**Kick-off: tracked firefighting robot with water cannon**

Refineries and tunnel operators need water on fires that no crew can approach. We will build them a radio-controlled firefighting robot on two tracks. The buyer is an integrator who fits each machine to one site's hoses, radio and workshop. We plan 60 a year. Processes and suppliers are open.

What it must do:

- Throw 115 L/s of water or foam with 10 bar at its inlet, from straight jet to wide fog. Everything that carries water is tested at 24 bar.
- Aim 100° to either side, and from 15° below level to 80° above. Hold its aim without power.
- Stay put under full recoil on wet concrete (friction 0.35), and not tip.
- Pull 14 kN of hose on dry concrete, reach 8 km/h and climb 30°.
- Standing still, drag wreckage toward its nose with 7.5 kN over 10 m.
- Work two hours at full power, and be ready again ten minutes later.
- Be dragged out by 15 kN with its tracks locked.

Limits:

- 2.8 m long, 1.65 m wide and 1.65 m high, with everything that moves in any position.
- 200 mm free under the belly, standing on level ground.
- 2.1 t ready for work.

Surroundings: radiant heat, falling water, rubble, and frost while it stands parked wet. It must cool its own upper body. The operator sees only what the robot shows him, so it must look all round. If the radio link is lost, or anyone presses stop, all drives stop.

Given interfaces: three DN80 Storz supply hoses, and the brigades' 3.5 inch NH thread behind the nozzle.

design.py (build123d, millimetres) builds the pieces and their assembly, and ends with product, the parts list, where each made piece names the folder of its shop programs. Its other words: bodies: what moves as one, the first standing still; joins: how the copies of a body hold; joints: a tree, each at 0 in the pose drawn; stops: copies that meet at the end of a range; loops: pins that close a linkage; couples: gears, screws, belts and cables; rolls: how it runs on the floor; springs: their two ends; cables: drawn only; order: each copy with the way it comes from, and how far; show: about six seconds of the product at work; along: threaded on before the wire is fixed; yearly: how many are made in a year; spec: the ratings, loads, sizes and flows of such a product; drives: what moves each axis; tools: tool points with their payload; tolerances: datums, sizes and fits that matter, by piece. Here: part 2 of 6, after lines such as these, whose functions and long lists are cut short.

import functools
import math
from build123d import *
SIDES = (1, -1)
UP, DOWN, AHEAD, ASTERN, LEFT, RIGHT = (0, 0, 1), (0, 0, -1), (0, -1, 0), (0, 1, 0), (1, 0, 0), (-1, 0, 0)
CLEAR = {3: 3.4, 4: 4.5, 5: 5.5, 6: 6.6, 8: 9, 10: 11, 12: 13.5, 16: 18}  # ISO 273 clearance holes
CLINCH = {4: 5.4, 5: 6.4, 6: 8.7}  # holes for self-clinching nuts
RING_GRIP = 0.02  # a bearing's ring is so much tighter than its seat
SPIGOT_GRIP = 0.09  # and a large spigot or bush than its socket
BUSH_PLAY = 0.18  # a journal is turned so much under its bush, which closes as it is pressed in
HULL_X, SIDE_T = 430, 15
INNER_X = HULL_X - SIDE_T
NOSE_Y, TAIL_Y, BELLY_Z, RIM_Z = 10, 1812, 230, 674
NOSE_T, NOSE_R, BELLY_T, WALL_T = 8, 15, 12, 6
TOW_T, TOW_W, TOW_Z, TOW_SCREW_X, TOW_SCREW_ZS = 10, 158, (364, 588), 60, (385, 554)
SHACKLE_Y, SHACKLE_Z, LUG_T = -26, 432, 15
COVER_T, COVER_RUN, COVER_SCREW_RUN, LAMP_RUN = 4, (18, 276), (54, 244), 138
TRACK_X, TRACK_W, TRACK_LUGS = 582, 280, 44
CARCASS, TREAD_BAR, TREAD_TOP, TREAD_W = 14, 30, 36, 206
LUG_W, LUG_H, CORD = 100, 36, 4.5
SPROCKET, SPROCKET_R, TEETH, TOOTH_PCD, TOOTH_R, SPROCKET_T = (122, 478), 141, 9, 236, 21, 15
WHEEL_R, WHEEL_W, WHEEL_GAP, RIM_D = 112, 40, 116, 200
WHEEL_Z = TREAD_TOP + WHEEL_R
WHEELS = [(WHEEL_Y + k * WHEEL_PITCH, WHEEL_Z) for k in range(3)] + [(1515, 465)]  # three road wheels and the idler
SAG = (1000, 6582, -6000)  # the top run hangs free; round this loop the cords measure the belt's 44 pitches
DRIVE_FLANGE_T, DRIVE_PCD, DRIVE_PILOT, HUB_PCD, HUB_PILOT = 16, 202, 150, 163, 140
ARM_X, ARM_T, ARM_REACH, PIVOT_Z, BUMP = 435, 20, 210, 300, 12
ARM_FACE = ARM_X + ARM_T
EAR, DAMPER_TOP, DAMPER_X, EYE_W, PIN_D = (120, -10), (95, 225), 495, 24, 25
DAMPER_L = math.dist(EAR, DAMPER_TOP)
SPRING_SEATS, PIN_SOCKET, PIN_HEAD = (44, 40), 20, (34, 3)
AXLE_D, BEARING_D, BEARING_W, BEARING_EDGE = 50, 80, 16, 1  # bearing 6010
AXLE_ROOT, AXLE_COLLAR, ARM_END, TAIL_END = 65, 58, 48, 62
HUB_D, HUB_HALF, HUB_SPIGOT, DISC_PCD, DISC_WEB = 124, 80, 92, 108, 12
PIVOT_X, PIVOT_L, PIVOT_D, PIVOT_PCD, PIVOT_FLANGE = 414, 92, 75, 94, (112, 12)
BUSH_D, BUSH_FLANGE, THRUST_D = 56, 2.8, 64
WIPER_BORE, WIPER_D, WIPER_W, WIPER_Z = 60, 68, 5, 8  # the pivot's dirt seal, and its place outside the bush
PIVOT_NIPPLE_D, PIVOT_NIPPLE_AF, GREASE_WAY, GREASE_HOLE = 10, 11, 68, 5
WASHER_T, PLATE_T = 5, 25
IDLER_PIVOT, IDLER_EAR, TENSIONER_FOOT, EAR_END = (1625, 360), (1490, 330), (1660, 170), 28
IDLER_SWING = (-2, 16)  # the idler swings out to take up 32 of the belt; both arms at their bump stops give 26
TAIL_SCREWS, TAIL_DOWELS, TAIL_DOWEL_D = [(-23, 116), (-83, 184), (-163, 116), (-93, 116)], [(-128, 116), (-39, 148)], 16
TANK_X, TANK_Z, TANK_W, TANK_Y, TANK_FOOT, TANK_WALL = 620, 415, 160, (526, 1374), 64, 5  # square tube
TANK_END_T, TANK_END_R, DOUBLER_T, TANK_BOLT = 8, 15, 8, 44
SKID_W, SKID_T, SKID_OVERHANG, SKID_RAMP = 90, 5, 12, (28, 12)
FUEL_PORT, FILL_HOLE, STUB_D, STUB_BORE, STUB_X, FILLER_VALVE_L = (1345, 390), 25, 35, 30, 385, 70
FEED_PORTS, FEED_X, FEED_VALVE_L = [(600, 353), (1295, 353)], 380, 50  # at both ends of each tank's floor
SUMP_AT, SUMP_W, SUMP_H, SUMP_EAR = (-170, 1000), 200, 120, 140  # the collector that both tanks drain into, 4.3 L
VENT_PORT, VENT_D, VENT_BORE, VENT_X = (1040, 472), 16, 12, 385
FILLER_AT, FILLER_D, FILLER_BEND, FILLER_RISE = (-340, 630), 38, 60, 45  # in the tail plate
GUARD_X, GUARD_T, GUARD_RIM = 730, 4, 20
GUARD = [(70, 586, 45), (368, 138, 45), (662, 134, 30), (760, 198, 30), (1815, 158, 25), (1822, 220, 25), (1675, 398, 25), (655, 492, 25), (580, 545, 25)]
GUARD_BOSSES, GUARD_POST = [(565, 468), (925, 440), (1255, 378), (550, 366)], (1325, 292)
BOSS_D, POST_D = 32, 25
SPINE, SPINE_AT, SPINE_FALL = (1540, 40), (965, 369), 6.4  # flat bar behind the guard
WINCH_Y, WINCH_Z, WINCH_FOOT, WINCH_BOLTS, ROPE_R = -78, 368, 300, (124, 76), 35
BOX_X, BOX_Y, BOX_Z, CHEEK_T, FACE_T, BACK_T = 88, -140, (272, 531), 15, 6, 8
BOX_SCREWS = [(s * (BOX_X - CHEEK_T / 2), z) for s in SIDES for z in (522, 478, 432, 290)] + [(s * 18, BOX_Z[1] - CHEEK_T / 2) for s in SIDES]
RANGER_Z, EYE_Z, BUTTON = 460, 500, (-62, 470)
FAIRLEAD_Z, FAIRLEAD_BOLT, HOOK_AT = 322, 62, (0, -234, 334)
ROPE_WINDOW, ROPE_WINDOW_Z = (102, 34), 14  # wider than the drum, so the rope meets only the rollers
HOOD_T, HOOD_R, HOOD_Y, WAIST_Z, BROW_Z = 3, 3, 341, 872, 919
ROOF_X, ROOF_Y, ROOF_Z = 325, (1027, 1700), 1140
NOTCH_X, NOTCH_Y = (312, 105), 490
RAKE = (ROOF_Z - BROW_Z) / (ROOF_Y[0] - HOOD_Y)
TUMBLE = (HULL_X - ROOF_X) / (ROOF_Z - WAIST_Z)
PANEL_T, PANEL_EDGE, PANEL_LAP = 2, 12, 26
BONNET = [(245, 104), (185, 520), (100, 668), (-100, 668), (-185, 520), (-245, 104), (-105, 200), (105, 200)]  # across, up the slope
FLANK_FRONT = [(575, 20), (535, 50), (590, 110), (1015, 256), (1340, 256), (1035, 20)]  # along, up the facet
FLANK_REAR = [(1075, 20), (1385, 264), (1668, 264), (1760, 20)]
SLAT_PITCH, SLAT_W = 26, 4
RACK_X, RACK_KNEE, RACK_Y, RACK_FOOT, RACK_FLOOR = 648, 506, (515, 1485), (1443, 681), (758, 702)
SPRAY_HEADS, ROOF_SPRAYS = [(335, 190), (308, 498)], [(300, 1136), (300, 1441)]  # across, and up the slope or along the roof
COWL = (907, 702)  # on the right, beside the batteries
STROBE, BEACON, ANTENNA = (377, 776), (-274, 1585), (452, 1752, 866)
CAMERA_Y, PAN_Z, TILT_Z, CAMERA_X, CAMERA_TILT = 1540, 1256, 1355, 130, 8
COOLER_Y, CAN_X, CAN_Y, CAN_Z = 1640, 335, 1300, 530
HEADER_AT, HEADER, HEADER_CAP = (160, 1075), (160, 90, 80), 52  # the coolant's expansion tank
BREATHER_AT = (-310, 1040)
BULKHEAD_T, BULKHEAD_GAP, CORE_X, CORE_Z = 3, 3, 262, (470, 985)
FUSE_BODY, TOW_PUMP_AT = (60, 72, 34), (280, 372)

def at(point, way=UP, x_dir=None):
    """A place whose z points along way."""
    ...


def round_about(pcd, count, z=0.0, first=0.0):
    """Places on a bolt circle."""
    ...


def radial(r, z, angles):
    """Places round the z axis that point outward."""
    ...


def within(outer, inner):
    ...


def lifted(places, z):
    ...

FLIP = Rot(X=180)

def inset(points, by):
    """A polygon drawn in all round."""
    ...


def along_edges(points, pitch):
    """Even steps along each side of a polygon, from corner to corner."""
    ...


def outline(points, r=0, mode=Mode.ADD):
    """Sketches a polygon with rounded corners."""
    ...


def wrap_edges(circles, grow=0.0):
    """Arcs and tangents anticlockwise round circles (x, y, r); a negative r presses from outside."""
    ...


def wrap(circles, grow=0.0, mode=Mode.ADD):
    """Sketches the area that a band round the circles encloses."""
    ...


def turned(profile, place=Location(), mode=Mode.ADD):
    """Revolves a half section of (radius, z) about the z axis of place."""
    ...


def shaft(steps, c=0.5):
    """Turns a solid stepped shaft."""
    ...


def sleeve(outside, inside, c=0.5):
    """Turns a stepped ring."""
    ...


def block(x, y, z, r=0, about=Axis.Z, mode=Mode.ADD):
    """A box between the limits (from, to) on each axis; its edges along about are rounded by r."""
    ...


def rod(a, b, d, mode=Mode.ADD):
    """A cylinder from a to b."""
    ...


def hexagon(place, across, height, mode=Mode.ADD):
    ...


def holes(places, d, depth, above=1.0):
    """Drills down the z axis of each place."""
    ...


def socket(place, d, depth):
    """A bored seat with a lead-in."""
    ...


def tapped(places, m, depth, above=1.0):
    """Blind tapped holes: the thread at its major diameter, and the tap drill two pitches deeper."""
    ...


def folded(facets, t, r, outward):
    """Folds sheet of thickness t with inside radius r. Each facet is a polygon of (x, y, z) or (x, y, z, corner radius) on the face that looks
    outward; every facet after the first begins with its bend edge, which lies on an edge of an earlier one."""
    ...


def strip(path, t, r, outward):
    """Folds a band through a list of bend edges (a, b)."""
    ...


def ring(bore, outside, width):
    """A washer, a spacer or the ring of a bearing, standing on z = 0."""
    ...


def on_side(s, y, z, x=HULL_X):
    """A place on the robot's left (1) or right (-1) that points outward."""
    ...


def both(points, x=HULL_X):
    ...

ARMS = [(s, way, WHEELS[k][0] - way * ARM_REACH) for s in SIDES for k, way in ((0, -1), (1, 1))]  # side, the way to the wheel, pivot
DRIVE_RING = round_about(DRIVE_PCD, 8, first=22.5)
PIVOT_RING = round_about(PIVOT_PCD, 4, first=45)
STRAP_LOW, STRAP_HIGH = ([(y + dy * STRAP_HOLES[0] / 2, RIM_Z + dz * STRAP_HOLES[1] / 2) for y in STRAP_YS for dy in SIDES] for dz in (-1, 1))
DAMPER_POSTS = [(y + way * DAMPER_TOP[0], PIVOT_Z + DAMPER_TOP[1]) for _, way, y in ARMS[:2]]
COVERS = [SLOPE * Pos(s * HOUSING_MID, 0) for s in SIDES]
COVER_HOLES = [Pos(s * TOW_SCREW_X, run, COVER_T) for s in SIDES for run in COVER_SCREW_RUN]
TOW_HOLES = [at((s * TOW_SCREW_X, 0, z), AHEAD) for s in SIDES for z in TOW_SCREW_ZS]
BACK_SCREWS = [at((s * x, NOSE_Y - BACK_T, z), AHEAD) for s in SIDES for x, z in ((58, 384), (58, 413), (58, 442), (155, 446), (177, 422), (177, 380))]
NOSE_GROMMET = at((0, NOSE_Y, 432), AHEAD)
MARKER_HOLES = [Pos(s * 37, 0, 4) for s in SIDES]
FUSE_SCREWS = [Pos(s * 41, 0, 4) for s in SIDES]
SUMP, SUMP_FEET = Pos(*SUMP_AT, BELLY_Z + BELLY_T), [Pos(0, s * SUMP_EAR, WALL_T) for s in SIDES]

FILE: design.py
def make_tow_plate():
    w, (low, high) = TOW_W / 2, TOW_Z
    half = [(w, low, 6), (w, 428), (w - 7, 436), (w - 7, 502), (w, 510), (w, high - 8), (w - 8, high), (36, high), (32, high - 4)]
    with BuildPart() as part:
        with BuildSketch(Plane.XZ):
            outline([(0, low - 13, 30), *half, *[(-p[0], *p[1:]) for p in half[::-1]]])
        extrude(amount=-TOW_T)
        holes(TOW_HOLES, CLEAR[10], TOW_T)
    return part.part


def make_tow_lug():
    with BuildPart() as part:
        with BuildSketch(Plane.YZ):
            outline([(0, 484), (0, 414), (-44, 414, 16), (-44, 442, 16)])
            with Locations((SHACKLE_Y, SHACKLE_Z)):
                Circle(6.5, mode=Mode.SUBTRACT)
        extrude(amount=LUG_T / 2, both=True)
    return part.part


def make_shackle_bow():
    jaw, wire, bow, drop = 14, 10, 21, 42
    with BuildPart() as part:
        with BuildLine(Plane.XZ):
            FilletPolyline((-jaw, 0), (-jaw, -22), (-bow, -drop + 9), (-bow, -drop), radius=12)
            CenterArc((0, -drop), bow, 180, 180)
            FilletPolyline((bow, -drop), (bow, -drop + 9), (jaw, -22), (jaw, 0), radius=12)
        with BuildSketch(Plane(origin=(-jaw, 0, 0))):
            Circle(wire / 2)
        sweep()
        for s in SIDES:
            rod((s * (jaw - 5.5), 0, 0), (s * (jaw + 5.5), 0, 0), 25)
        rod((-25, 0, 0), (0, 0, 0), 12, Mode.SUBTRACT)
        rod((0, 0, 0), (25, 0, 0), 12.6, Mode.SUBTRACT)
    return part.part


def make_shackle_pin():
    with BuildPart() as part:
        shaft([(12, -21, 19.5), (19, 19.5, 24)])
        block((-3, 3), (-9, 9), (23, 40), 5, Axis.X)
        rod((-4, 0, 32), (4, 0, 32), 5, Mode.SUBTRACT)
    return part.part


def make_housing_cover():
    with BuildPart() as part:
        with BuildSketch():
            with Locations((0, sum(COVER_RUN) / 2)):
                RectangleRounded(TOW_W, COVER_RUN[1] - COVER_RUN[0], 6)
        extrude(amount=COVER_T)
        holes(COVER_HOLES + [Pos(0, LAMP_RUN, COVER_T)], CLEAR[8], COVER_T)
    return part.part


LAMP_FEET = [cover * Pos(0, LAMP_RUN, COVER_T) for cover in COVERS]
WORK_LAMPS = [Pos(foot.position + Vector(0, 4, 89)) for foot in LAMP_FEET]


def lamp_body(w, h, depth):
    """A finned housing that looks along -y, with the recess for its reflector."""
    block((-w / 2, w / 2), (-depth / 2, 2), (-h / 2, h / 2), 12, Axis.Y)
    for k in range(-3, 4):
        block((k * w / 8 - 1.5, k * w / 8 + 1.5), (2, depth / 2), (10 - h / 2, h / 2 - 10))
    block((6 - w / 2, w / 2 - 6), (-depth / 2, 6 - depth / 2), (6 - h / 2, h / 2 - 6), 7, Axis.Y, Mode.SUBTRACT)


def reflector(w, h, depth, columns, rows):
    with BuildPart() as part:
        block((6 - w / 2, w / 2 - 6), (1 - depth / 2, 6 - depth / 2), (6 - h / 2, h / 2 - 6), 7, Axis.Y)
        pitch = (w - 18) / columns
        with Locations(at((0, 1 - depth / 2, 0), AHEAD)):
            with GridLocations(pitch, (h - 16) / rows, columns, rows):
                turned([(0, 0), (0.4 * min(pitch, (h - 16) / rows), 0), (3, -4), (2.5, -1.5), (0, -1)], mode=Mode.SUBTRACT)
    return part.part


def make_work_lamp():
    with BuildPart() as part:
        lamp_body(104, 104, 42)
        block((-17, 17), (-12, 8), (-72, -50), 4, Axis.X)
    return part.part


def make_work_lamp_lens():
    return reflector(104, 104, 42, 4, 4)


def make_work_lamp_foot():
    with BuildPart() as part:
        block((-20, 20), (-13, 15), (0, 8))
        for s in SIDES:
            block((s * 17, s * 20), (-7, 15), (8, 30), 3, Axis.X)
        holes([Pos(Z=8)], 8, 8)
    return part.part


def make_marker_lamp():
    """A flat lamp on two screws, long along x."""
    with BuildPart() as part:
        with BuildSketch():
            SlotOverall(90, 29)
        extrude(amount=4)
        block((-31, 31), (-13, 13), (4, 9), 10)
        holes(MARKER_HOLES, CLEAR[4], 4)
    return part.part


def make_marker_lens():
    with BuildPart() as part:
        block((-29, 29), (-7, 7), (9, 10.5), 6)
        with Locations(*[(x, 0, 10.5) for x in range(-23, 24, 9)]):
            Cone(4.2, 2, 2, align=(Align.CENTER, Align.CENTER, Align.MIN))
    return part.part


def panel_switch(head, thread, wall):
    """The barrel of a switch through its panel hole, with its head of (radius, z) outside."""
    with BuildPart() as part:
        turned([(0, -wall - 30), (thread / 2 - 1.5, -wall - 30), (thread / 2 - 1.5, -wall - 9), (thread / 2, -wall - 9), (thread / 2, 0), *head, (0, head[-1][1])])
    return part.part


def make_stop_button():
    return panel_switch([(15, 0), (15, 10), (10, 10), (10, 18), (20, 18), (20, 26, 4), (10, 31)], 22, WALL_T)


def make_isolator():
    with BuildPart() as part:
        add(panel_switch([(24, 0), (24, 6), (12, 10), (12, 18)], 22, WALL_T))
        block((-28, 28), (-5, 5), (18, 36), 4)
    return part.part


def make_fuse_box():
    """Its studs lie inside the hull, and its sealed lid outside."""
    w, h, depth = FUSE_BODY
    with BuildPart() as part:
        block((-w / 2, w / 2), (-h / 2, h / 2), (-depth, 0), 5)
        block((-w / 2 - 18, w / 2 + 18), (-h / 2 - 7, h / 2 + 7), (0, 4), 8)
        block((-w / 2 - 2, w / 2 + 2), (-h / 2 - 2, h / 2 + 2), (4, 16), 7)
        holes(FUSE_SCREWS, CLEAR[4], 4)
    return part.part


def make_tow_pump():
    """Worked by hand, it lifts both spring brakes and opens the bypass of each closed circuit; it lets go when the engine starts."""
    return panel_switch([(25, 0), (25, 34, 3), (8, 34), (8, 42), (20, 42), (20, 54, 4)], 22, WALL_T)


# ---------------------------------------------------------------- winch

WINCH = Pos(0, WINCH_Y, WINCH_Z)
WINCH_SCREWS = [at((x * WINCH_BOLTS[0] / 2, WINCH_Y + y * WINCH_BOLTS[1] / 2, WINCH_FOOT - BELLY_T), DOWN) for x in SIDES for y in SIDES]
FACE_SCREWS = [at((x, BOX_Y - FACE_T, z), AHEAD) for x, z in BOX_SCREWS]
FAIRLEAD_SCREWS = [at((s * FAIRLEAD_BOLT, BOX_Y, FAIRLEAD_Z), ASTERN) for s in SIDES]
FAIRLEAD = Pos(0, BOX_Y - FACE_T, FAIRLEAD_Z)
RANGER, DRIVING_CAMERA = (at((0, BOX_Y - FACE_T, z), AHEAD) for z in (RANGER_Z, EYE_Z))
RANGER_SCREWS = [at((s * 28, BOX_Y, RANGER_Z), ASTERN) for s in SIDES]
WINCH_BUTTON = at((-BOX_X, *BUTTON), RIGHT)
CHEEK_X = BOX_X - CHEEK_T
CHEEK_CLIP, FACE_CLIP = (-118, 417), at((0, BOX_Y - FACE_T, 428), AHEAD)


def make_winch_back():
    with BuildPart() as part:
        block((-192, 192), (NOSE_Y - BACK_T, NOSE_Y), (370, 458), 6, Axis.Y)
        holes(BACK_SCREWS, CLEAR[8], BACK_T)
        holes([NOSE_GROMMET * Pos(Z=BACK_T)], 40, BACK_T)
    return part.part


def make_winch_cheek():
    back, (low, high) = NOSE_Y - BACK_T, BOX_Z
    with BuildPart() as part:
        with BuildSketch(Plane.YZ):
            outline([(BOX_Y, low), (-30, low), (back, 340), (back, 458), (-8, 470), (-8, high), (BOX_Y, high),
                     (BOX_Y, WINCH_Z + 40), (WINCH_Y + 40, WINCH_Z + 40, 30), (WINCH_Y + 40, WINCH_Z - 40, 30), (BOX_Y, WINCH_Z - 40)])
            with Locations(BUTTON):  # the button's hole; on the left the motor's leads pass here, in a grommet
                Circle(11.2, mode=Mode.SUBTRACT)
        extrude(amount=CHEEK_T / 2, both=True)
        tapped([at((0, BOX_Y, z), AHEAD) for _, z in BOX_SCREWS[:4]], 6, 12)
        holes([on_side(1, *CHEEK_CLIP, CHEEK_T / 2)], 6, CHEEK_T)
    return part.part


def make_winch_roof():
    with BuildPart() as part:
        block((-CHEEK_X, CHEEK_X), (BOX_Y, -8), (BOX_Z[1] - CHEEK_T, BOX_Z[1]))
        tapped(lifted(FACE_SCREWS[8:], -FACE_T), 6, 12)
    return part.part


def make_winch_floor():
    with BuildPart() as part:
        block((-CHEEK_X, CHEEK_X), (BOX_Y, -26), (WINCH_FOOT - BELLY_T, WINCH_FOOT))
        holes(WINCH_SCREWS, CLEAR[8], BELLY_T)
    return part.part


def make_winch_face():
    with BuildPart() as part:
        with BuildSketch(Plane.XZ.offset(-BOX_Y)):
            with Locations((0, sum(BOX_Z) / 2)):
                RectangleRounded(2 * BOX_X, BOX_Z[1] - BOX_Z[0], 3)
            with Locations((0, 394)):
                RectangleRounded(132, 50, 6, mode=Mode.SUBTRACT)
            with Locations((0, FAIRLEAD_Z + ROPE_WINDOW_Z)):
                RectangleRounded(*ROPE_WINDOW, 4, mode=Mode.SUBTRACT)
        extrude(amount=FACE_T)
        holes(FACE_SCREWS, CLEAR[6], FACE_T)
        holes(FAIRLEAD_SCREWS, CLEAR[8], FACE_T)
        holes(RANGER_SCREWS, CLEAR[5], FACE_T)
        holes([RANGER], 14, FACE_T)
        holes([DRIVING_CAMERA], 16, FACE_T)
        holes([FACE_CLIP], 6, FACE_T)
    return part.part


def make_winch():
    """Two end frames, the motor on the left, the planetary gears and clutch on the right."""
    foot = WINCH_FOOT - WINCH_Z
    with BuildPart() as part:
        for s in SIDES:
            block((s * 53, s * 71), (-47, 47), (foot, 46), 3, Axis.X)
        block((-53, 53), (36, 47), (foot, foot + 8))
        turned([(0, 71), (38, 71), (38, 92), (43, 92), (43, 104), (38, 106), (38, 202), (22, 202), (22, 205, 1), (0, 205)], at((0, 0, 0), LEFT))
        rod((186, -30, -16), (186, -48, -22), 16)
        rod((194, 0, 30), (194, 0, 46), 12)
        turned([(0, 71), (38, 71), (38, 94), (52, 98), (52, 140, 5), (0, 140)], at((0, 0, 0), RIGHT))
        tapped(within([WINCH.inverse()], lifted(WINCH_SCREWS, -BELLY_T)), 8, 14)
        rod((-64, 0, 0), (64, 0, 0), 30.2, Mode.SUBTRACT)
    return part.part


def make_winch_end_cap():
    """The motor's bright end shield, with its two tie bolts."""
    with BuildPart() as part:
        turned([(22, 202), (38, 202), (38, 204), (36, 206), (22, 206)], at((0, 0, 0), LEFT))
        for s in SIDES:
            hexagon(at((206, s * 21, s * 21), LEFT), 8, 3)
    return part.part


def make_winch_clutch():
    with BuildPart() as part:
        with BuildSketch(Plane.YZ.offset(-140)):
            RegularPolygon(48, 8, rotation=22.5)
            fillet(vertices(), 10)
        extrude(amount=-30, taper=8)
    return part.part


def make_winch_drum():
    """The drum with its top layer of 5 mm rope."""
    turns = [(ROPE_R + r, k * 6 + z) for k in range(-8, 8) for r, z in ((0, 0), (2.5, 1.6), (2.5, 4.4))]
    with BuildPart() as part:
        turned([(0, -63), (15, -63), (15, -52.5), (44, -52.5), (44, -48), *turns, (ROPE_R, 48), (44, 48), (44, 52.5), (15, 52.5), (15, 63), (0, 63)], at((0, 0, 0), LEFT))
    return part.part


def make_fairlead_frame():
    with BuildPart() as part:
        block((-75, 75), (-8, 0), (-42, 44))
        for s in SIDES:
            block((s * 71, s * 75), (-56, 0), (-42, 44))
            for z in (-42, 40):
                block((s * 40, s * 75), (-80, 0), (z, z + 4), 10)
        with BuildSketch(Plane.XZ), Locations((0, ROPE_WINDOW_Z)):
            RectangleRounded(*ROPE_WINDOW, 4)
        extrude(amount=8, mode=Mode.SUBTRACT)
        holes([at((s * FAIRLEAD_BOLT, 0, 0), ASTERN) for s in SIDES], 8, 8)
        holes(both([(-34, -14), (-34, 28)], 75), 8, 4, 0)
        holes([Pos(s * 56, -66, 44) for s in SIDES], 8, 86)
        for place in both([(-14, -2)], 75):  # the bolts that hold the cheeks
            hexagon(place, 10, 5)
    return part.part


def make_fairlead_rollers():
    """Two lying and two standing rollers on their bolts."""
    with BuildPart() as part:
        for z, d in ((-14, 44), (28, 22)):
            rod((-70, -34, z), (70, -34, z), d)
            for s in SIDES:
                rod((s * 70, -34, z), (s * 71, -34, z), 12)
                rod((s * 71, -34, z), (s * 75, -34, z), 8)
                hexagon(on_side(s, -34, z, 75), 10 + d / 5, 6)
        for s in SIDES:
            rod((s * 56, -66, -38), (s * 56, -66, 40), 25)
            rod((s * 56, -66, 28), (s * 56, -34, 28), 6)
            rod((s * 56, -66, -42), (s * 56, -66, 44), 8)
            for z in (-47, 44):
                hexagon(Pos(s * 56, -66, z), 13, 5)
    return part.part


def make_hook():
    """It hangs from its eye at the origin."""
    with BuildPart() as part:
        with Locations(at((0, 0, -11), AHEAD)):
            Torus(11, 4.5)
        with BuildSketch(Plane.YZ):
            outline([(-7, -20), (7, -20), (31, -56, 20), (27, -93, 20), (-26, -93, 20), (-32, -52, 3), (-23, -52, 3), (-18, -77, 5), (18, -77, 5), (17, -56, 14)])
        extrude(amount=6, both=True)
    return part.part


def make_pull_strap():
    """25 mm webbing, sewn into a loop round the hook."""
    with BuildPart() as part:
        with BuildSketch(Plane.XZ):
            outline([(-8, -74.5, 4), (8, -74.5, 4), (8, -100), (1.5, -122), (1.5, -326), (-1.5, -326), (-1.5, -122), (-8, -100)])
            outline([(-6.2, -77, 0.2), (6.2, -77, 0.2), (6.2, -100), (0, -119), (-6.2, -100)], mode=Mode.SUBTRACT)
        extrude(amount=12.5, both=True)
    return part.part


def make_ranger():
    with BuildPart() as part:
        block((-37, 37), (-24, 24), (0, 18), 5)
        block((-22, 22), (-18, 18), (15, 18), 3, mode=Mode.SUBTRACT)
        tapped([at((s * 28, 0, 0), DOWN) for s in SIDES], 5, 8)
    return part.part


def make_driving_camera():
    with BuildPart() as part:
        turned([(0, -14), (8, -14), (8, 0), (14, 0), (14, 14, 2), (8, 14), (7, 12), (0, 13)])
    return part.part


def make_winch_button():
    return panel_switch([(15, 0), (15, 26), (12, 26), (12, 32, 2)], 22, CHEEK_T)


# ---------------------------------------------------------------- running gear

LOOP = [(*SPROCKET, SPROCKET_R), *[(*WHEELS[k], WHEEL_R - 0.2) for k in (0, 2, 3)], SAG]
DRIVES, HUBS = both([SPROCKET]), both(WHEELS, TRACK_X)
FIRST_ROW = 0.3  # of a row's pitch, from where the belt meets the sprocket
SPROCKET_PHASE = Vector(LEFT).get_signed_angle(wrap_edges(LOOP)[0] @ 0 - Vector(SPROCKET), Vector(UP)) + (FIRST_ROW + 1) * 180 / TEETH
SPROCKETS = [at((s * TRACK_X, *SPROCKET), (s, 0, 0)) * Rot(Z=s * SPROCKET_PHASE) for s in SIDES]
HUB_RING, DISC_RING = round_about(HUB_PCD, TEETH), round_about(DISC_PCD, 4, first=45)
HALF_GAP = WHEEL_GAP / 2
DISCS = within(HUBS, [Pos(Z=HALF_GAP), FLIP * Pos(Z=HALF_GAP)])
WHEEL_BEARINGS = within(HUBS, [Pos(Z=HUB_HALF - BEARING_W), FLIP * Pos(Z=HUB_HALF - BEARING_W)])
PIVOTS = [on_side(s, y, PIVOT_Z, PIVOT_X) for s, _, y in ARMS] + both([IDLER_PIVOT], PIVOT_X)
ARM_PLATES = [Pos(s * (ARM_X + ARM_T / 2), y, PIVOT_Z) * Rot(Z=90 - 90 * way) for s, way, y in ARMS]
DAMPER_TILT = math.degrees(math.atan2(EAR[0] - DAMPER_TOP[0], DAMPER_TOP[1] - EAR[1]))
DAMPERS = [Pos(s * DAMPER_X, y + way * DAMPER_TOP[0], PIVOT_Z + DAMPER_TOP[1]) * Rot(X=way * DAMPER_TILT) for s, way, y in ARMS]
ARM_PINS = [on_side(s, y + way * EAR[0], PIVOT_Z + EAR[1], DAMPER_X) for s, way, y in ARMS] + both([IDLER_EAR], DAMPER_X) + both([TENSIONER_FOOT], DAMPER_X)
TENSIONERS = [at((s * DAMPER_X, *TENSIONER_FOOT), Vector(0, *TENSIONER_FOOT) - Vector(0, *IDLER_EAR)) for s in SIDES]
HULL_PINS = both(DAMPER_POSTS, DAMPER_X)
PIN_END = EYE_W / 2 + 0.3
PIVOT_END, PIVOT_NOSE = -PIVOT_L - BUSH_FLANGE - 0.2, ARM_FACE + 8 - PIVOT_X
TANKS = [Pos(s * TANK_X, 0, TANK_Z) for s in SIDES]
TANK_ENDS = [Location(Plane(origin=(s * HULL_X, y, TANK_Z), x_dir=(s, 0, 0), z_dir=(0, 0, s * way))) for s in SIDES for y, way in zip(TANK_Y, (-1, 1))]
TANK_SIDE = TANK_X - TANK_W / 2
TANK_STUBS, FEED_STUBS = both([FUEL_PORT], STUB_X), both(FEED_PORTS, FEED_X)
# The collector's ports face the hatch, but for the four feeds in its ends; x is the way of each hose tail
LEVEL_SENSOR, SUMP_VENT, FUEL_OUTLET, SUMP_RETURN = (at((-SUMP_W / 2, y, z), RIGHT, way) for y, z, way in ((-60, 24, UP), (-60, 112, ASTERN), (0, 20, UP), (45, 50, UP)))
SUMP_FEEDS = [at((x, way * SUMP_W / 2, z), (0, way, 0), (s, 0, 0)) for s, x, z in ((1, 55, 26), (-1, 20, 74)) for way in (-1, 1)]
SUMP_ELBOWS = [*SUMP_FEEDS, SUMP_VENT, SUMP_RETURN]
FILLER_TURN = Pos(FILLER_BEND, 0, 12) * Rot(Y=FILLER_RISE) * Pos(X=-FILLER_BEND)
FILLER_MOUTH = FILLER_TURN * Pos(Z=60)


def tread_row(blocks, foot, top):
    """A bar across the belt with its blocks. z = 0 is the belt's inner face."""
    with BuildPart() as row:
        with BuildSketch(Plane.XY.offset(CARCASS - 4)):
            Rectangle(TRACK_W - 2, foot)
        with BuildSketch(Plane.XY.offset(TREAD_BAR)):
            Rectangle(TREAD_W + 4, top)
        loft()
        with BuildSketch(Plane.XY.offset(TREAD_BAR)):
            for points in blocks:
                outline(points)
            Rectangle(TREAD_W, top, mode=Mode.INTERSECT)
        extrude(amount=TREAD_TOP - TREAD_BAR)
    return row.part

def make_track():
    """An endless corded rubber belt with a row of drive lugs inside."""
    hexagons = tread_row([[(x + u, v) for u, v in ((-27, -8), (-2, -16), (21, -13), (27, 8), (2, 16), (-21, 13))] for x in (-84, -28, 28, 84)], 46, 35)
    bars = tread_row([[(a - v / 3, v), (b - v / 3, v), (b - (v + 9) / 3, v + 9), (a - (v + 9) / 3, v + 9)] for a, b in ((-110, -28), (-22, 22), (28, 110)) for v in (-12, 3)], 38, 27)
    with BuildPart() as lug:
        with BuildSketch(Plane.XY.offset(3)):
            Rectangle(LUG_W, 44)
        with BuildSketch(Plane.XY.offset(-LUG_H)):
            Rectangle(LUG_W - 14, 14)
        loft()
    cords, rows = wrap_edges(LOOP, CORD), []
    length = sum(e.length for e in cords)
    for k in range(2 * TRACK_LUGS):
        run, i = (k + FIRST_ROW) * length / 2 / TRACK_LUGS, 0
        while run > cords[i].length:
            run, i = run - cords[i].length, i + 1
        point, way = cords[i] @ (run / cords[i].length), cords[i] % (run / cords[i].length)
        rows.append(at((0, point.X, point.Y), (0, way.Y, -way.X), LEFT) * Pos(Z=-CORD))
    with BuildPart() as part:
        with BuildSketch(Plane.YZ):
            wrap(LOOP, CARCASS)
            wrap(LOOP, mode=Mode.SUBTRACT)
        extrude(amount=TRACK_W / 2, both=True)
        add([hexagons.moved(p) for p in rows[::2]] + [bars.moved(p) for p in rows[1::2]] + [lug.part.moved(p) for p in rows[::2]], clean=False)
        add(Solid.make_box(TRACK_W, TAIL_Y + WHEEL_R, 5, Plane(origin=(-TRACK_W / 2, 0, -5))), clean=False, mode=Mode.SUBTRACT)  # the floor flattens the blocks' corners
    return part.part


def make_drive_motor():
    """The fixed part of the travel drive: motor, brake and mounting flange."""
    with BuildPart() as part:
        shaft([(126, -128, -SIDE_T), (DRIVE_PILOT, -SIDE_T, 0), (222, 0, DRIVE_FLANGE_T), (170, DRIVE_FLANGE_T, 30), (100, 30, 120)], 1)
        block((-66, 66), (-34, 34), (-124, -62), 4)
        holes(lifted(DRIVE_RING, DRIVE_FLANGE_T), CLEAR[10], DRIVE_FLANGE_T)
    return part.part


def make_drive_hub():
    """The planetary hub, about the middle of the track."""
    start, seat = HULL_X + 30.2 - TRACK_X, -HALF_GAP - SPROCKET_T
    with BuildPart() as part:
        shaft([(170, start, seat - 18), (184, seat - 18, seat), (HUB_PILOT, seat, 70)], 1)
        holes([FLIP * Pos(Z=-start)], 100.2, 90)
        holes(lifted(HUB_RING, seat), 10, 18)
    return part.part


def make_sprocket_ring():
    """The belt runs on its rim, and the lugs between the two."""
    with BuildPart() as part:
        add(ring(HUB_PILOT + 0.4, 2 * SPROCKET_R, SPROCKET_T))
        holes(lifted(HUB_RING, SPROCKET_T), CLEAR[10], SPROCKET_T)
    return part.part


def sprocket_casting(stock):
    """Nine round bars on a ring, with one degree of draft each way from the middle."""
    def section(z):
        draft = abs(z) * math.tan(math.radians(1.05))
        with BuildSketch(Plane.XY.offset(z), mode=Mode.PRIVATE) as teeth:
            Circle(103 - draft)
            with PolarLocations(TOOTH_PCD / 2, TEETH):
                Circle(TOOTH_R - draft)
            fillet(vertices().filter_by(lambda v: abs(math.hypot(v.X, v.Y) - 103 + draft) < 0.01), 6 + draft)
        return teeth.sketch.face().outer_wire()

    with BuildPart() as part:
        add(Solid.make_loft([section(z) for z in (-HALF_GAP - stock, 0, HALF_GAP + stock)], ruled=True))
        turned([(0, -70), (72.9, -70), (71.5, 0), (72.9, 70), (0, 70)], mode=Mode.SUBTRACT)
    return part.part


def make_sprocket():
    with BuildPart() as part:
        add(sprocket_casting(0))
        holes(lifted(HUB_RING, HALF_GAP), CLEAR[10], WHEEL_GAP)
    return part.part


def make_wheel_hub():
    seat, nose = HUB_HALF - BEARING_W, HUB_HALF + 10
    with BuildPart() as part:
        sleeve([(HUB_SPIGOT - 0.1, -HUB_HALF, -HALF_GAP), (HUB_D, -HALF_GAP, HALF_GAP), (HUB_SPIGOT - 0.1, HALF_GAP, nose)], [(BEARING_D - RING_GRIP, -HUB_HALF, -seat), (BEARING_D - 8, -seat, seat), (BEARING_D - RING_GRIP, seat, nose)])
        tapped(within([Pos(Z=HALF_GAP), FLIP * Pos(Z=HALF_GAP)], DISC_RING), 8, 16, 0)
    return part.part


def make_wheel_disc():
    r = RIM_D / 2
    with BuildPart() as part:
        turned([(HUB_SPIGOT / 2 + 1, 0), (r - 1, 0), (r, 1), (r, WHEEL_W - 1), (r - 1, WHEEL_W), (r - 7, WHEEL_W), (r - 11, DISC_WEB), (HUB_SPIGOT / 2, DISC_WEB), (HUB_SPIGOT / 2, 1)])
        holes(lifted(DISC_RING, DISC_WEB), CLEAR[8], DISC_WEB)
        holes(round_about(150, 8, DISC_WEB, 22.5), 24, DISC_WEB)
    return part.part


def make_tyre():
    """Vulcanised onto the disc's blasted and primed rim."""
    with BuildPart() as part:
        turned([(RIM_D / 2, 1), (WHEEL_R - 3, 1), (WHEEL_R, 4), (WHEEL_R, WHEEL_W - 4), (WHEEL_R - 3, WHEEL_W - 1), (RIM_D / 2, WHEEL_W - 1)])
    return part.part


def make_hub_cap():
    grip = (BEARING_D - RING_GRIP + SPIGOT_GRIP) / 2
    with BuildPart() as part:
        turned([(34, -8), (BEARING_D / 2 - 0.5, -8), (grip, -7), (grip, 0), (43, 0), (43, 9), (38, 14), (0, 14), (0, 10), (34, 10)])
    return part.part


def make_bearing_spacer():
    half = HUB_HALF - BEARING_W
    with BuildPart() as part:
        sleeve([(AXLE_D + 10, -half, half)], [(AXLE_D + 2, -half, half)])
    return part.part


def make_axle():
    root, end = ARM_FACE - TRACK_X, HUB_HALF - 0.5
    with BuildPart() as part:
        shaft([(AXLE_D, root - 18, root), (AXLE_ROOT, root, -HUB_HALF - 10), (AXLE_COLLAR, -HUB_HALF - 10, -HUB_HALF), (AXLE_D, -HUB_HALF, end)])
        fillet(part.edges().filter_by(GeomType.CIRCLE).filter_by(lambda e: abs(e.radius - AXLE_D / 2) + abs(e.arc_center.Z + HUB_HALF) < 0.01), BEARING_EDGE)
        tapped([Pos(Z=end)], 12, 24)
    return part.part


def make_wheel_inner_ring():
    with BuildPart() as part:
        sleeve([(AXLE_D + 12, 0, BEARING_W)], [(AXLE_D, 0, BEARING_W)], BEARING_EDGE)
    return part.part


def make_end_washer():
    return ring(CLEAR[12], AXLE_COLLAR, WASHER_T)


def swing_arm(axle, ear):
    with BuildPart() as part:
        with BuildSketch(Plane.YZ):
            wrap([(0, 0, ARM_END), (*axle, ARM_END), (*ear, EAR_END)])
            with Locations((0, 0), axle):
                Circle(AXLE_D / 2 + 0.15, mode=Mode.SUBTRACT)
            with Locations(ear):
                Circle(PIN_D / 2 + 0.2, mode=Mode.SUBTRACT)
        extrude(amount=ARM_T / 2, both=True)
    return part.part


def make_arm():
    return swing_arm((ARM_REACH, WHEEL_Z - PIVOT_Z), EAR)


def seen_from(origin, point):
    return point[0] - origin[0], point[1] - origin[1]


def make_idler_arm():
    """The tensioner pushes its ear, and swings the idler up and astern into the belt."""
    return swing_arm(seen_from(IDLER_PIVOT, WHEELS[3]), seen_from(IDLER_PIVOT, IDLER_EAR))


def make_pivot_shaft():
    """It is welded on both faces of the arm. Journal and collar are hard-chromed; grease goes down its bore to the room between the bushes, and out past the wiper."""
    thrust, arm = BUSH_FLANGE + 0.2, ARM_X - PIVOT_X
    nose, tail = Pos(Z=PIVOT_NOSE), FLIP * Pos(Z=-PIVOT_END)
    with BuildPart() as part:
        shaft([(AXLE_D - BUSH_PLAY, PIVOT_END, thrust), (WIPER_BORE, thrust, arm), (AXLE_D, arm, PIVOT_NOSE)], 1)
        holes([tail], 12, 24)
        holes([tail], 10.2, PIVOT_NOSE - PIVOT_END - GREASE_WAY)
        holes([nose], PIVOT_NIPPLE_D, 8)
        holes([nose], PIVOT_NIPPLE_D - 1, GREASE_WAY)
        holes(radial(AXLE_D / 2, -PIVOT_L / 2, [0]), GREASE_HOLE, AXLE_D / 2)
    return part.part


def make_pivot_housing():
    seat, (flange, t), mouth = INNER_X - PIVOT_X, PIVOT_FLANGE, WIPER_Z + WIPER_W + 1
    with BuildPart() as part:
        sleeve([(PIVOT_D, -PIVOT_L, seat - t), (flange, seat - t, seat), (PIVOT_D, seat, mouth)], [(BUSH_D - 2 * RING_GRIP, -PIVOT_L, 0), (THRUST_D + 1, 0, WIPER_Z), (WIPER_D - 2 * RING_GRIP, WIPER_Z, mouth)])
        holes(lifted(PIVOT_RING, seat), CLEAR[10], t, 0)
    return part.part


def make_pivot_wiper():
    """Its lip looks outward and is drawn into the collar: spent grease gets out, and nothing gets in."""
    r, lip = WIPER_D / 2, WIPER_BORE / 2 - 0.15
    return taper_ring([(lip + 0.6, 0), (r, 0), (r, WIPER_W), (r - 1.2, WIPER_W), (r - 1.2, 1.5), (lip + 1.8, 1.5), (lip + 1.4, WIPER_W), (lip, 4), (lip + 0.6, 2.5)])


def make_pivot_nipple():
    return grease_nipple(PIVOT_NIPPLE_D, PIVOT_NIPPLE_AF)


def damper_post(root, spigot):
    """It is welded in, and has a socket for the pin of a damper's eye."""
    with BuildPart() as part:
        shaft([(PIN_D, root - spigot, root), (40, root, -PIN_END)])
        socket(Pos(Z=-PIN_END), PIN_D, PIN_SOCKET)
        tapped([Pos(Z=-PIN_END - PIN_SOCKET)], 10, 16)
    return part.part


def make_damper_pin():
    """With its two pins drawn, a damper comes out between hull and tank."""
    (head, h), foot = PIN_HEAD, -PIN_END - PIN_SOCKET
    with BuildPart() as part:
        shaft([(PIN_D - 0.06, foot, PIN_END), (head, PIN_END, PIN_END + h)])
        holes([Pos(Z=PIN_END + h)], CLEAR[10], PIN_END + h - foot)
    return part.part


def make_arm_pin():
    return damper_post(ARM_FACE - DAMPER_X, 18)


def make_hull_pin():
    return damper_post(HULL_X - DAMPER_X, 10)


def damper_eye(z):
    rod((-EYE_W / 2, 0, z), (EYE_W / 2, 0, z), 42)
    rod((-EYE_W, 0, z), (EYE_W, 0, z), PIN_D, Mode.SUBTRACT)


def strut_body(seat_d):
    seat = -SPRING_SEATS[0]
    with BuildPart() as part:
        shaft([(44, -150, seat), (seat_d, seat, seat + 8), (22, seat + 8, -12)])
        damper_eye(0)
        holes([FLIP * Pos(Z=150)], 16.1, 100)
    return part.part


def strut_rod(seat_d, length, stroke):
    seat = SPRING_SEATS[1] - length
    with BuildPart() as part:
        shaft([(22, 12 - length, seat - 8), (seat_d, seat - 8, seat), (44, seat, -150 - stroke), (16, -150 - stroke, -90)])
        damper_eye(-length)
    return part.part


def make_damper_body():
    return strut_body(78)


def make_damper_rod():
    return strut_rod(78, DAMPER_L, DAMPER_STROKE)


BUMPED_EAR = Vector(EAR).rotate(Axis.Z, BUMP)
DAMPER_STROKE = DAMPER_L - math.dist((BUMPED_EAR.X, BUMPED_EAR.Y), DAMPER_TOP)
SPRING_L = DAMPER_L - sum(SPRING_SEATS)


def make_damper_spring():
    return ring(50, 76, SPRING_L)


TENSIONER_SHUT, TENSIONER_OPEN, TENSIONER_L = ((Vector(seen_from(IDLER_PIVOT, IDLER_EAR)).rotate(Axis.Z, -swing) - Vector(seen_from(IDLER_PIVOT, TENSIONER_FOOT))).length for swing in (*IDLER_SWING, 0))


def make_tensioner_body():
    return strut_body(66)


def make_tensioner_rod():
    """Its eye is screwed out until the stop is 4 from the body; the stop bears the track's pull when the robot drives ahead."""
    return strut_rod(66, TENSIONER_L, TENSIONER_L - TENSIONER_SHUT)


def make_tensioner_spring():
    return ring(46, 64, TENSIONER_L - sum(SPRING_SEATS))


def make_tail_arm():
    """The track's whole pull passes round its wheel: two dowels take the shear, and four screws the lift."""
    face = lambda points: [on_side(1, y, z, PLATE_T / 2) for y, z in points]
    with BuildPart() as part:
        with BuildSketch(Plane.YZ):
            foot = seen_from(WHEELS[2], TENSIONER_FOOT)
            wrap([(0, 0, TAIL_END), *[(*point, 32) for point in TAIL_SCREWS[:3]], (*foot, 34)])
            Circle(AXLE_D / 2 + 0.2, mode=Mode.SUBTRACT)
            with Locations(foot):
                Circle(PIN_D / 2 + 0.2, mode=Mode.SUBTRACT)
            with Locations(seen_from(WHEELS[2], IDLER_PIVOT)):
                Circle(ARM_END + 6, mode=Mode.SUBTRACT)
        extrude(amount=PLATE_T / 2, both=True)
        holes(face(TAIL_SCREWS), CLEAR[16], PLATE_T)
        holes(face(TAIL_DOWELS), TAIL_DOWEL_D + RING_GRIP, PLATE_T)
    return part.part


def fuel_tank(s):
    """Four stubs reach from it into the hull: filler, vent, and a feed at each end."""
    port = lambda y, z: at((-s * TANK_W / 2, y, z - TANK_Z), (-s, 0, 0))
    with BuildPart() as part:
        with BuildSketch(Plane.XZ.offset(-TANK_Y[0])):
            RectangleRounded(TANK_W, TANK_W, 2 * TANK_WALL)
            RectangleRounded(TANK_W - 2 * TANK_WALL, TANK_W - 2 * TANK_WALL, TANK_WALL, mode=Mode.SUBTRACT)
        extrude(amount=TANK_Y[0] - TANK_Y[1])
        holes([port(*FUEL_PORT)], FILL_HOLE, TANK_WALL)
        holes([port(*point) for point in (VENT_PORT, *FEED_PORTS)], VENT_BORE, TANK_WALL)
    return part.part


def make_left_fuel_tank():
    return fuel_tank(1)


def make_right_fuel_tank():
    return fuel_tank(-1)


def make_tank_end():
    """It closes the tank, and reaches across to the hull's side."""
    near, far, h, neck = TANK_X - HULL_X - TANK_W / 2 - 4, TANK_X - HULL_X + TANK_W / 2 + 4, TANK_W / 2, 52
    web = [(0, -neck), (0, neck), (near - 70, neck), (near, h, 10), (far, h, 10), (far, -h, 10), (near, -h, 10), (near - 70, -neck)]
    with BuildPart() as part:
        folded([[(p[0], 0, *p[1:]) for p in web], [(0, 0, -neck), (0, 0, neck), (0, TANK_END_T + TANK_FOOT, neck, 6), (0, TANK_END_T + TANK_FOOT, -neck, 6)]], TANK_END_T, TANK_END_R, AHEAD)
        holes([at((TANK_END_T, TANK_BOLT, z), LEFT) for z in (-34, 34)], CLEAR[10], TANK_END_T)
    return part.part


def make_tank_doubler():
    """The guard's bosses stand on it. It is welded along the tube's corners, so a blow goes edgewise into roof and floor, and no boss has a seam on the fuel's wall."""
    with BuildPart() as part:
        block((-DOUBLER_T / 2, DOUBLER_T / 2), TANK_Y, (TANK_WALL - TANK_W / 2, TANK_W / 2 - TANK_WALL))
    return part.part


def make_track_skid():
    """When the top run whips, or rubble weighs it down, the track's lugs slide on this, not on the tank."""
    (run, drop), front, back = SKID_RAMP, TANK_Y[0] - SKID_OVERHANG, TANK_Y[1] + SKID_OVERHANG
    with BuildPart() as part:
        strip([((-SKID_W / 2, y, z), (SKID_W / 2, y, z)) for y, z in ((front - run, -drop), (front, 0), (back, 0), (back + run, -drop))], SKID_T, SKID_T, DOWN)
    return part.part


def make_tank_stub():
    return ring(STUB_BORE, STUB_D, TANK_SIDE - STUB_X)


def make_feed_stub():
    return ring(VENT_BORE, VENT_D, TANK_SIDE - FEED_X)


def flap_valve(tube, across, tail, length):
    """A cutting-ring union grips the stub above z = 0; the flap and the hose tail lie below."""
    with BuildPart() as part:
        shaft([(tail, -length, 22 - length), (across - 2, 22 - length, 0)])
        hexagon(Pos(), across, 16)
        holes([Pos(Z=16)], tube, 16)
        holes([Pos()], tail - 4, length)
    return part.part


def make_filler_valve():
    return flap_valve(STUB_D, 50, 32, FILLER_VALVE_L)


def make_feed_valve():
    with BuildPart() as part:
        add(flap_valve(VENT_D, 30, 11, FEED_VALVE_L))
        block((12, 22), (-3, 3), (-24, -4), 2, Axis.Y)  # the cock's wing
    return part.part


def make_sump_wall():
    with BuildPart() as part:
        with BuildSketch(Plane.XY.offset(WALL_T)):
            RectangleRounded(SUMP_W, SUMP_W, 2 * TANK_WALL)
            RectangleRounded(SUMP_W - 2 * TANK_WALL, SUMP_W - 2 * TANK_WALL, TANK_WALL, mode=Mode.SUBTRACT)
        extrude(amount=SUMP_H)
        holes([LEVEL_SENSOR, FUEL_OUTLET, *SUMP_ELBOWS], 10, TANK_WALL)
    return part.part


def make_sump_floor():
    with BuildPart() as part:
        block((-SUMP_W / 2 - 6, SUMP_W / 2 + 6), (-SUMP_EAR - 14, SUMP_EAR + 14), (0, WALL_T), 16)
        holes(SUMP_FEET, CLEAR[8], WALL_T)
    return part.part


def make_sump_top():
    with BuildPart() as part:
        block(*[(-SUMP_W / 2 - 6, SUMP_W / 2 + 6)] * 2, (WALL_T + SUMP_H, 2 * WALL_T + SUMP_H), 16)
    return part.part


def make_vent_valve():
    """Its float shuts when fuel reaches it or the robot rolls over. It breathes through a flame gauze in its stub, astern of the bulkhead."""
    with BuildPart() as part:
        shaft([(22, -BULKHEAD_T - 9, 0), (32, 0, 22)])
        turned([(0, -70), (5, -70), (5, -52), (19, -52), (19, 20, 5), (0, 20)], at((0, 0, 22), ASTERN))
        holes([FLIP * Pos(Z=BULKHEAD_T + 9)], 14, 3)
    return part.part


def make_vent_stub():
    return ring(VENT_BORE, VENT_D, TANK_SIDE - VENT_X)


def make_filler_bend():
    """Inside the hull it has a tail for the filler hose."""
    with BuildPart() as part:
        with BuildLine():
            leg = Line((0, 0, -40), (0, 0, 12))
            bend = TangentArc(leg @ 1, FILLER_TURN.position, tangent=UP)
            Line(bend @ 1, FILLER_MOUTH.position)
        with BuildSketch(Plane.XY.offset(-40)):
            Circle(FILLER_D / 2)
            Circle(FILLER_D / 2 - 3, mode=Mode.SUBTRACT)
        sweep()
    return part.part


def make_filler_neck():
    return ring(32, 38, 10)


def make_filler_cap():
    with BuildPart() as part:
        shaft([(52, 4, 21)], 1.5)
        holes([Pos(Z=4) * FLIP], 38, 6)
    return part.part


def make_sump_elbow():
    with BuildPart() as part:
        rod((0, 0, -6), (0, 0, 0), 10)
        block((-9, 9), (-9, 9), (0, 26), 2)
        rod((9, 0, 17), (28, 0, 17), 9)
    return part.part


def make_fuel_outlet():
    """Its tube draws from the middle of the collector's floor."""
    with BuildPart() as part:
        add(make_sump_elbow())
        rod((0, 0, -SUMP_W / 2), (0, 0, 0), 8)
    return part.part


def make_level_sensor():
    with BuildPart() as part:
        shaft([(10, -6, 0), (20, 0, 44)])
        hexagon(Pos(), 22, 9)
    return part.part


def guard_support(d, length):
    with BuildPart() as part:
        rod((0, 0, -length), (0, 0, 0), d)
        tapped([Pos()], 8, 16)
    return part.part


def make_guard_boss():
    return guard_support(BOSS_D, GUARD_X - TANK_X - TANK_W / 2 - DOUBLER_T)


def make_guard_post():
    return guard_support(POST_D, GUARD_X - HULL_X)


def make_guard():
    with BuildPart() as part:
        with BuildSketch(Plane.YZ):
            outline(GUARD)
            with Locations(*GUARD_BOSSES, GUARD_POST):
                Circle(CLEAR[8] / 2, mode=Mode.SUBTRACT)
        extrude(amount=GUARD_T / 2, both=True)
    return part.part


def make_guard_spine():
    """It stiffens the guard's two overhanging ends."""
    with BuildPart() as part:
        Box(GUARD_RIM, *SPINE)
    return part.part


GUARD_SEAM = 1


def make_guard_rim():
    """A hoop of flat bar; its ends meet in the middle of the lower edge."""
    with BuildPart() as part:
        with BuildSketch(Plane.YZ):
            outline(GUARD)
            offset(amount=-GUARD_T, mode=Mode.SUBTRACT)
            run = Vector(GUARD[4][:2]) - Vector(GUARD[3][:2])
            with Locations(Vector(GUARD[3][:2]) + run / 2):
                Rectangle(GUARD_SEAM, 4 * GUARD_T, rotation=math.degrees(math.atan2(run.Y, run.X)), mode=Mode.SUBTRACT)
        extrude(amount=GUARD_RIM / 2, both=True)
    return part.part


# ---------------------------------------------------------------- hood

def hood_x(z):
    return HULL_X - TUMBLE * max(z - WAIST_Z, 0)


def rake_z(y):
    return BROW_Z + RAKE * (y - HOOD_Y)


def flank(s):
    """The leaning facet of a side: x along the robot, y up the facet; z looks out on the left and in on the right."""
    return Location(Plane(origin=(s * HULL_X, 0, WAIST_Z), x_dir=ASTERN, z_dir=(1, 0, s * TUMBLE)))


def flank_screws(s, panel):
    return [flank(s) * p * (Pos() if s > 0 else FLIP) * Pos(Z=PANEL_T) for p in along_edges(inset(panel, PANEL_EDGE), 135)]


RAKED = Location(Plane(origin=(0, HOOD_Y, BROW_Z), x_dir=LEFT, z_dir=(0, -RAKE, 1)))
UNDER_RAKE = HOOD_T * math.hypot(1, RAKE)
FRONT_PLAN = [(-HULL_X + HOOD_T, HOOD_Y), (-NOTCH_X[0], HOOD_Y), (-NOTCH_X[1], NOTCH_Y), (NOTCH_X[1], NOTCH_Y), (NOTCH_X[0], HOOD_Y), (HULL_X - HOOD_T, HOOD_Y)]
BONNET_SCREWS = lifted(within([RAKED], along_edges(inset(BONNET, PANEL_EDGE), 140)), PANEL_T)
SPRAYS = [RAKED * Pos(s * x, y) for s in SIDES for x, y in SPRAY_HEADS] + [Pos(s * x, y, ROOF_Z) for s in SIDES for x, y in ROOF_SPRAYS]
VENT_COWL = on_side(-1, *COWL)
STROBES = [at((s * STROBE[0], HOOD_Y, STROBE[1]), AHEAD, UP) for s in SIDES]
CAMERA = Pos(0, CAMERA_Y, ROOF_Z)
CAMERA_SCREWS = within([CAMERA], round_about(172, 4, 8, 45))
BEACON_AT = Pos(*BEACON, ROOF_Z)
BEACON_SCREWS = within([BEACON_AT * Pos(Z=-HOOD_T) * FLIP], round_about(64, 3, first=180))
RACK_RUN = (HOOD_Y + HOOD_T, RACK_FOOT[0] + 1)
RACK_HOLES = [(y, RACK_FLOOR[0] + (RACK_FLOOR[1] - RACK_FLOOR[0]) * (y - RACK_RUN[0]) / (RACK_RUN[1] - RACK_RUN[0]) + 26) for y in range(420, 1400, 190)]
ANTENNA_HOLES = [(ANTENNA[1] + s * 14, ANTENNA[2] - 30) for s in SIDES]
ANTENNA_LEAD = (ANTENNA[1], ANTENNA[2] - 62)
HOOD_SIDE_HOLES = STRAP_HIGH + RACK_HOLES + ANTENNA_HOLES
LOUVRES, LOUVRE_PITCH, LOUVRE_W, LOUVRE_LS = 29, 22, 16, (120, 160)  # 0.18 m2
INTAKES, INTAKE_PITCH, INTAKE_AT, INTAKE_L, INTAKE_GROWTH, INTAKE_W = 63, 15, (515, 859), 62, 0.7, 11  # behind the racks, longer as their floors fall; 0.16 m2 with the grille
HEADER_TANK, VENT_VALVE = (at((x, COOLER_Y - BULKHEAD_T, z), AHEAD) for x, z in (HEADER_AT, BREATHER_AT))
HEADER_NECK, HEADER_SCREWS = at((0, ROOF_Z - HEADER_AT[1], HEADER[2] / 2), ASTERN), [Pos(s * (HEADER[0] / 2 + 14), 0, 4) for s in SIDES]


def make_hood_top():
    """Raked front, roof, raked back and back wall."""
    brow = [(-hood_x(BROW_Z), HOOD_Y), *FRONT_PLAN[1:-1], (hood_x(BROW_Z), HOOD_Y)]
    edge = lambda y, z: [(-hood_x(z), y, z), (hood_x(z), y, z)]
    ridge, eaves, waist, foot = edge(ROOF_Y[0], ROOF_Z), edge(ROOF_Y[1], ROOF_Z), edge(TAIL_Y, WAIST_Z), edge(TAIL_Y, RIM_Z)
    back = Plane(origin=(0, (ROOF_Y[1] + TAIL_Y) / 2, (ROOF_Z + WAIST_Z) / 2), x_dir=LEFT, z_dir=(0, ROOF_Z - WAIST_Z, TAIL_Y - ROOF_Y[1]))
    with BuildPart() as part:
        folded([ridge + eaves[::-1], ridge[::-1] + [(x, y, rake_z(y)) for x, y in brow], eaves + waist[::-1], waist + foot[::-1]], HOOD_T, HOOD_R, UP)
        with BuildSketch(Plane(RAKED)):
            outline(inset(BONNET, PANEL_LAP), 12)
        with BuildSketch(back):  # the coolers' outlet
            with GridLocations(LOUVRE_PITCH, LOUVRE_LS[0] + 10, LOUVRES, 2):
                SlotOverall(LOUVRE_LS[0], LOUVRE_W, rotation=90)
        with BuildSketch(Plane.XZ.offset(HOOD_T - TAIL_Y).shift_origin((0, TAIL_Y - HOOD_T, (WAIST_Z + RIM_Z) / 2))):
            with GridLocations(LOUVRE_PITCH, 0, LOUVRES, 1):
                SlotOverall(LOUVRE_LS[1], LOUVRE_W, rotation=90)
        extrude(amount=-HOOD_T, mode=Mode.SUBTRACT)
        holes(BONNET_SCREWS, CLINCH[5], PANEL_T + HOOD_T)
        holes(SPRAYS, CLEAR[8], HOOD_T)
        holes(CAMERA_SCREWS, CLINCH[6], 8 + HOOD_T)
        holes([CAMERA], 30, HOOD_T)
        holes([HEADER_TANK * HEADER_NECK], HEADER_CAP + 10, HOOD_T)  # the coolant's cap stands through the roof
        holes([BEACON_AT], 14, HOOD_T)
        holes(BEACON_SCREWS, CLEAR[5], HOOD_T)
    return part.part


def hood_side(s):
    back, top = TAIL_Y - HOOD_T, ROOF_Z - HOOD_T
    lean = (TAIL_Y - ROOF_Y[1]) / (ROOF_Z - WAIST_Z)
    rear = lambda z: TAIL_Y - lean * (z - WAIST_Z) - HOOD_T * math.hypot(1, lean)
    upper = [(HOOD_Y, WAIST_Z), (rear(WAIST_Z), WAIST_Z), (rear(top), top, 8), (HOOD_Y + (top + UNDER_RAKE - BROW_Z) / RAKE, top, 8), (HOOD_Y, BROW_Z - UNDER_RAKE)]
    lower = [(HOOD_Y, RIM_Z), (back, RIM_Z), (back, WAIST_Z), (HOOD_Y, WAIST_Z)]
    with BuildPart() as part:
        folded([[(s * hood_x(p[1]), *p) for p in facet] for facet in (lower, upper)], HOOD_T, HOOD_R, (s, 0, 0))
        with BuildSketch(Plane(flank(s))):
            for panel in (FLANK_FRONT, FLANK_REAR):
                outline(inset(panel, PANEL_LAP), 8)
        with BuildSketch(Plane.YZ.offset(s * HULL_X)):  # the cooling air's inlet
            for k in range(INTAKES):
                length = INTAKE_L + k * INTAKE_GROWTH
                with Locations((INTAKE_AT[0] + k * INTAKE_PITCH, INTAKE_AT[1] - length / 2)):
                    SlotOverall(length, INTAKE_W, rotation=90)
        extrude(amount=-s * HOOD_T, mode=Mode.SUBTRACT)
        holes(flank_screws(s, FLANK_FRONT) + flank_screws(s, FLANK_REAR), CLINCH[5], PANEL_T + HOOD_T)
        holes([on_side(s, y, z) for y, z in HOOD_SIDE_HOLES], CLINCH[6], HOOD_T)
        holes([on_side(s, *ANTENNA_LEAD)], 12, HOOD_T)
        if s < 0:
            holes([VENT_COWL], 22.4, HOOD_T)
    return part.part


def make_left_hood_side():
    return hood_side(1)


def make_right_hood_side():
    return hood_side(-1)


def make_hood_front():
    """It is set back in the middle, to clear the monitor."""
    with BuildPart() as part:
        strip([((x, y, RIM_Z), (x, y, WAIST_Z)) for x, y in FRONT_PLAN], HOOD_T, HOOD_R, AHEAD)
        holes(STROBES, 12, HOOD_T)
        holes(within(STROBES, MARKER_HOLES), CLINCH[4], HOOD_T + 4)
    return part.part


def make_grille():
    setback, foot = 3.8, WAIST_Z - 16
    plan = [(math.copysign(hood_x(BROW_Z) - 3.4, x) if abs(x) > NOTCH_X[0] else x, y + setback) for x, y in FRONT_PLAN]
    head = lambda y: rake_z(y) - UNDER_RAKE - 0.1
    with BuildPart() as part:
        strip([((x, y, foot), (x, y, head(y))) for x, y in plan], HOOD_T, HOOD_R, AHEAD)
        for a, b in zip(plan, plan[1:]):
            way, length = (Vector(b) - Vector(a)).normalized(), math.dist(a, b)
            count = int((length - 16) / SLAT_PITCH)
            with BuildSketch(Plane(origin=(*a, 0), x_dir=way, z_dir=way.cross(Vector(UP)))):
                for k in range(count):
                    u0 = (length - count * SLAT_PITCH + SLAT_W) / 2 + k * SLAT_PITCH
                    u1 = u0 + SLAT_PITCH - SLAT_W
                    outline([(u0, WAIST_Z + 1), (u1, WAIST_Z + 1), *[(u, head(a[1] + way.Y * u) - 5) for u in (u1, u0)]])
            extrude(amount=-HOOD_T, mode=Mode.SUBTRACT)
    return part.part
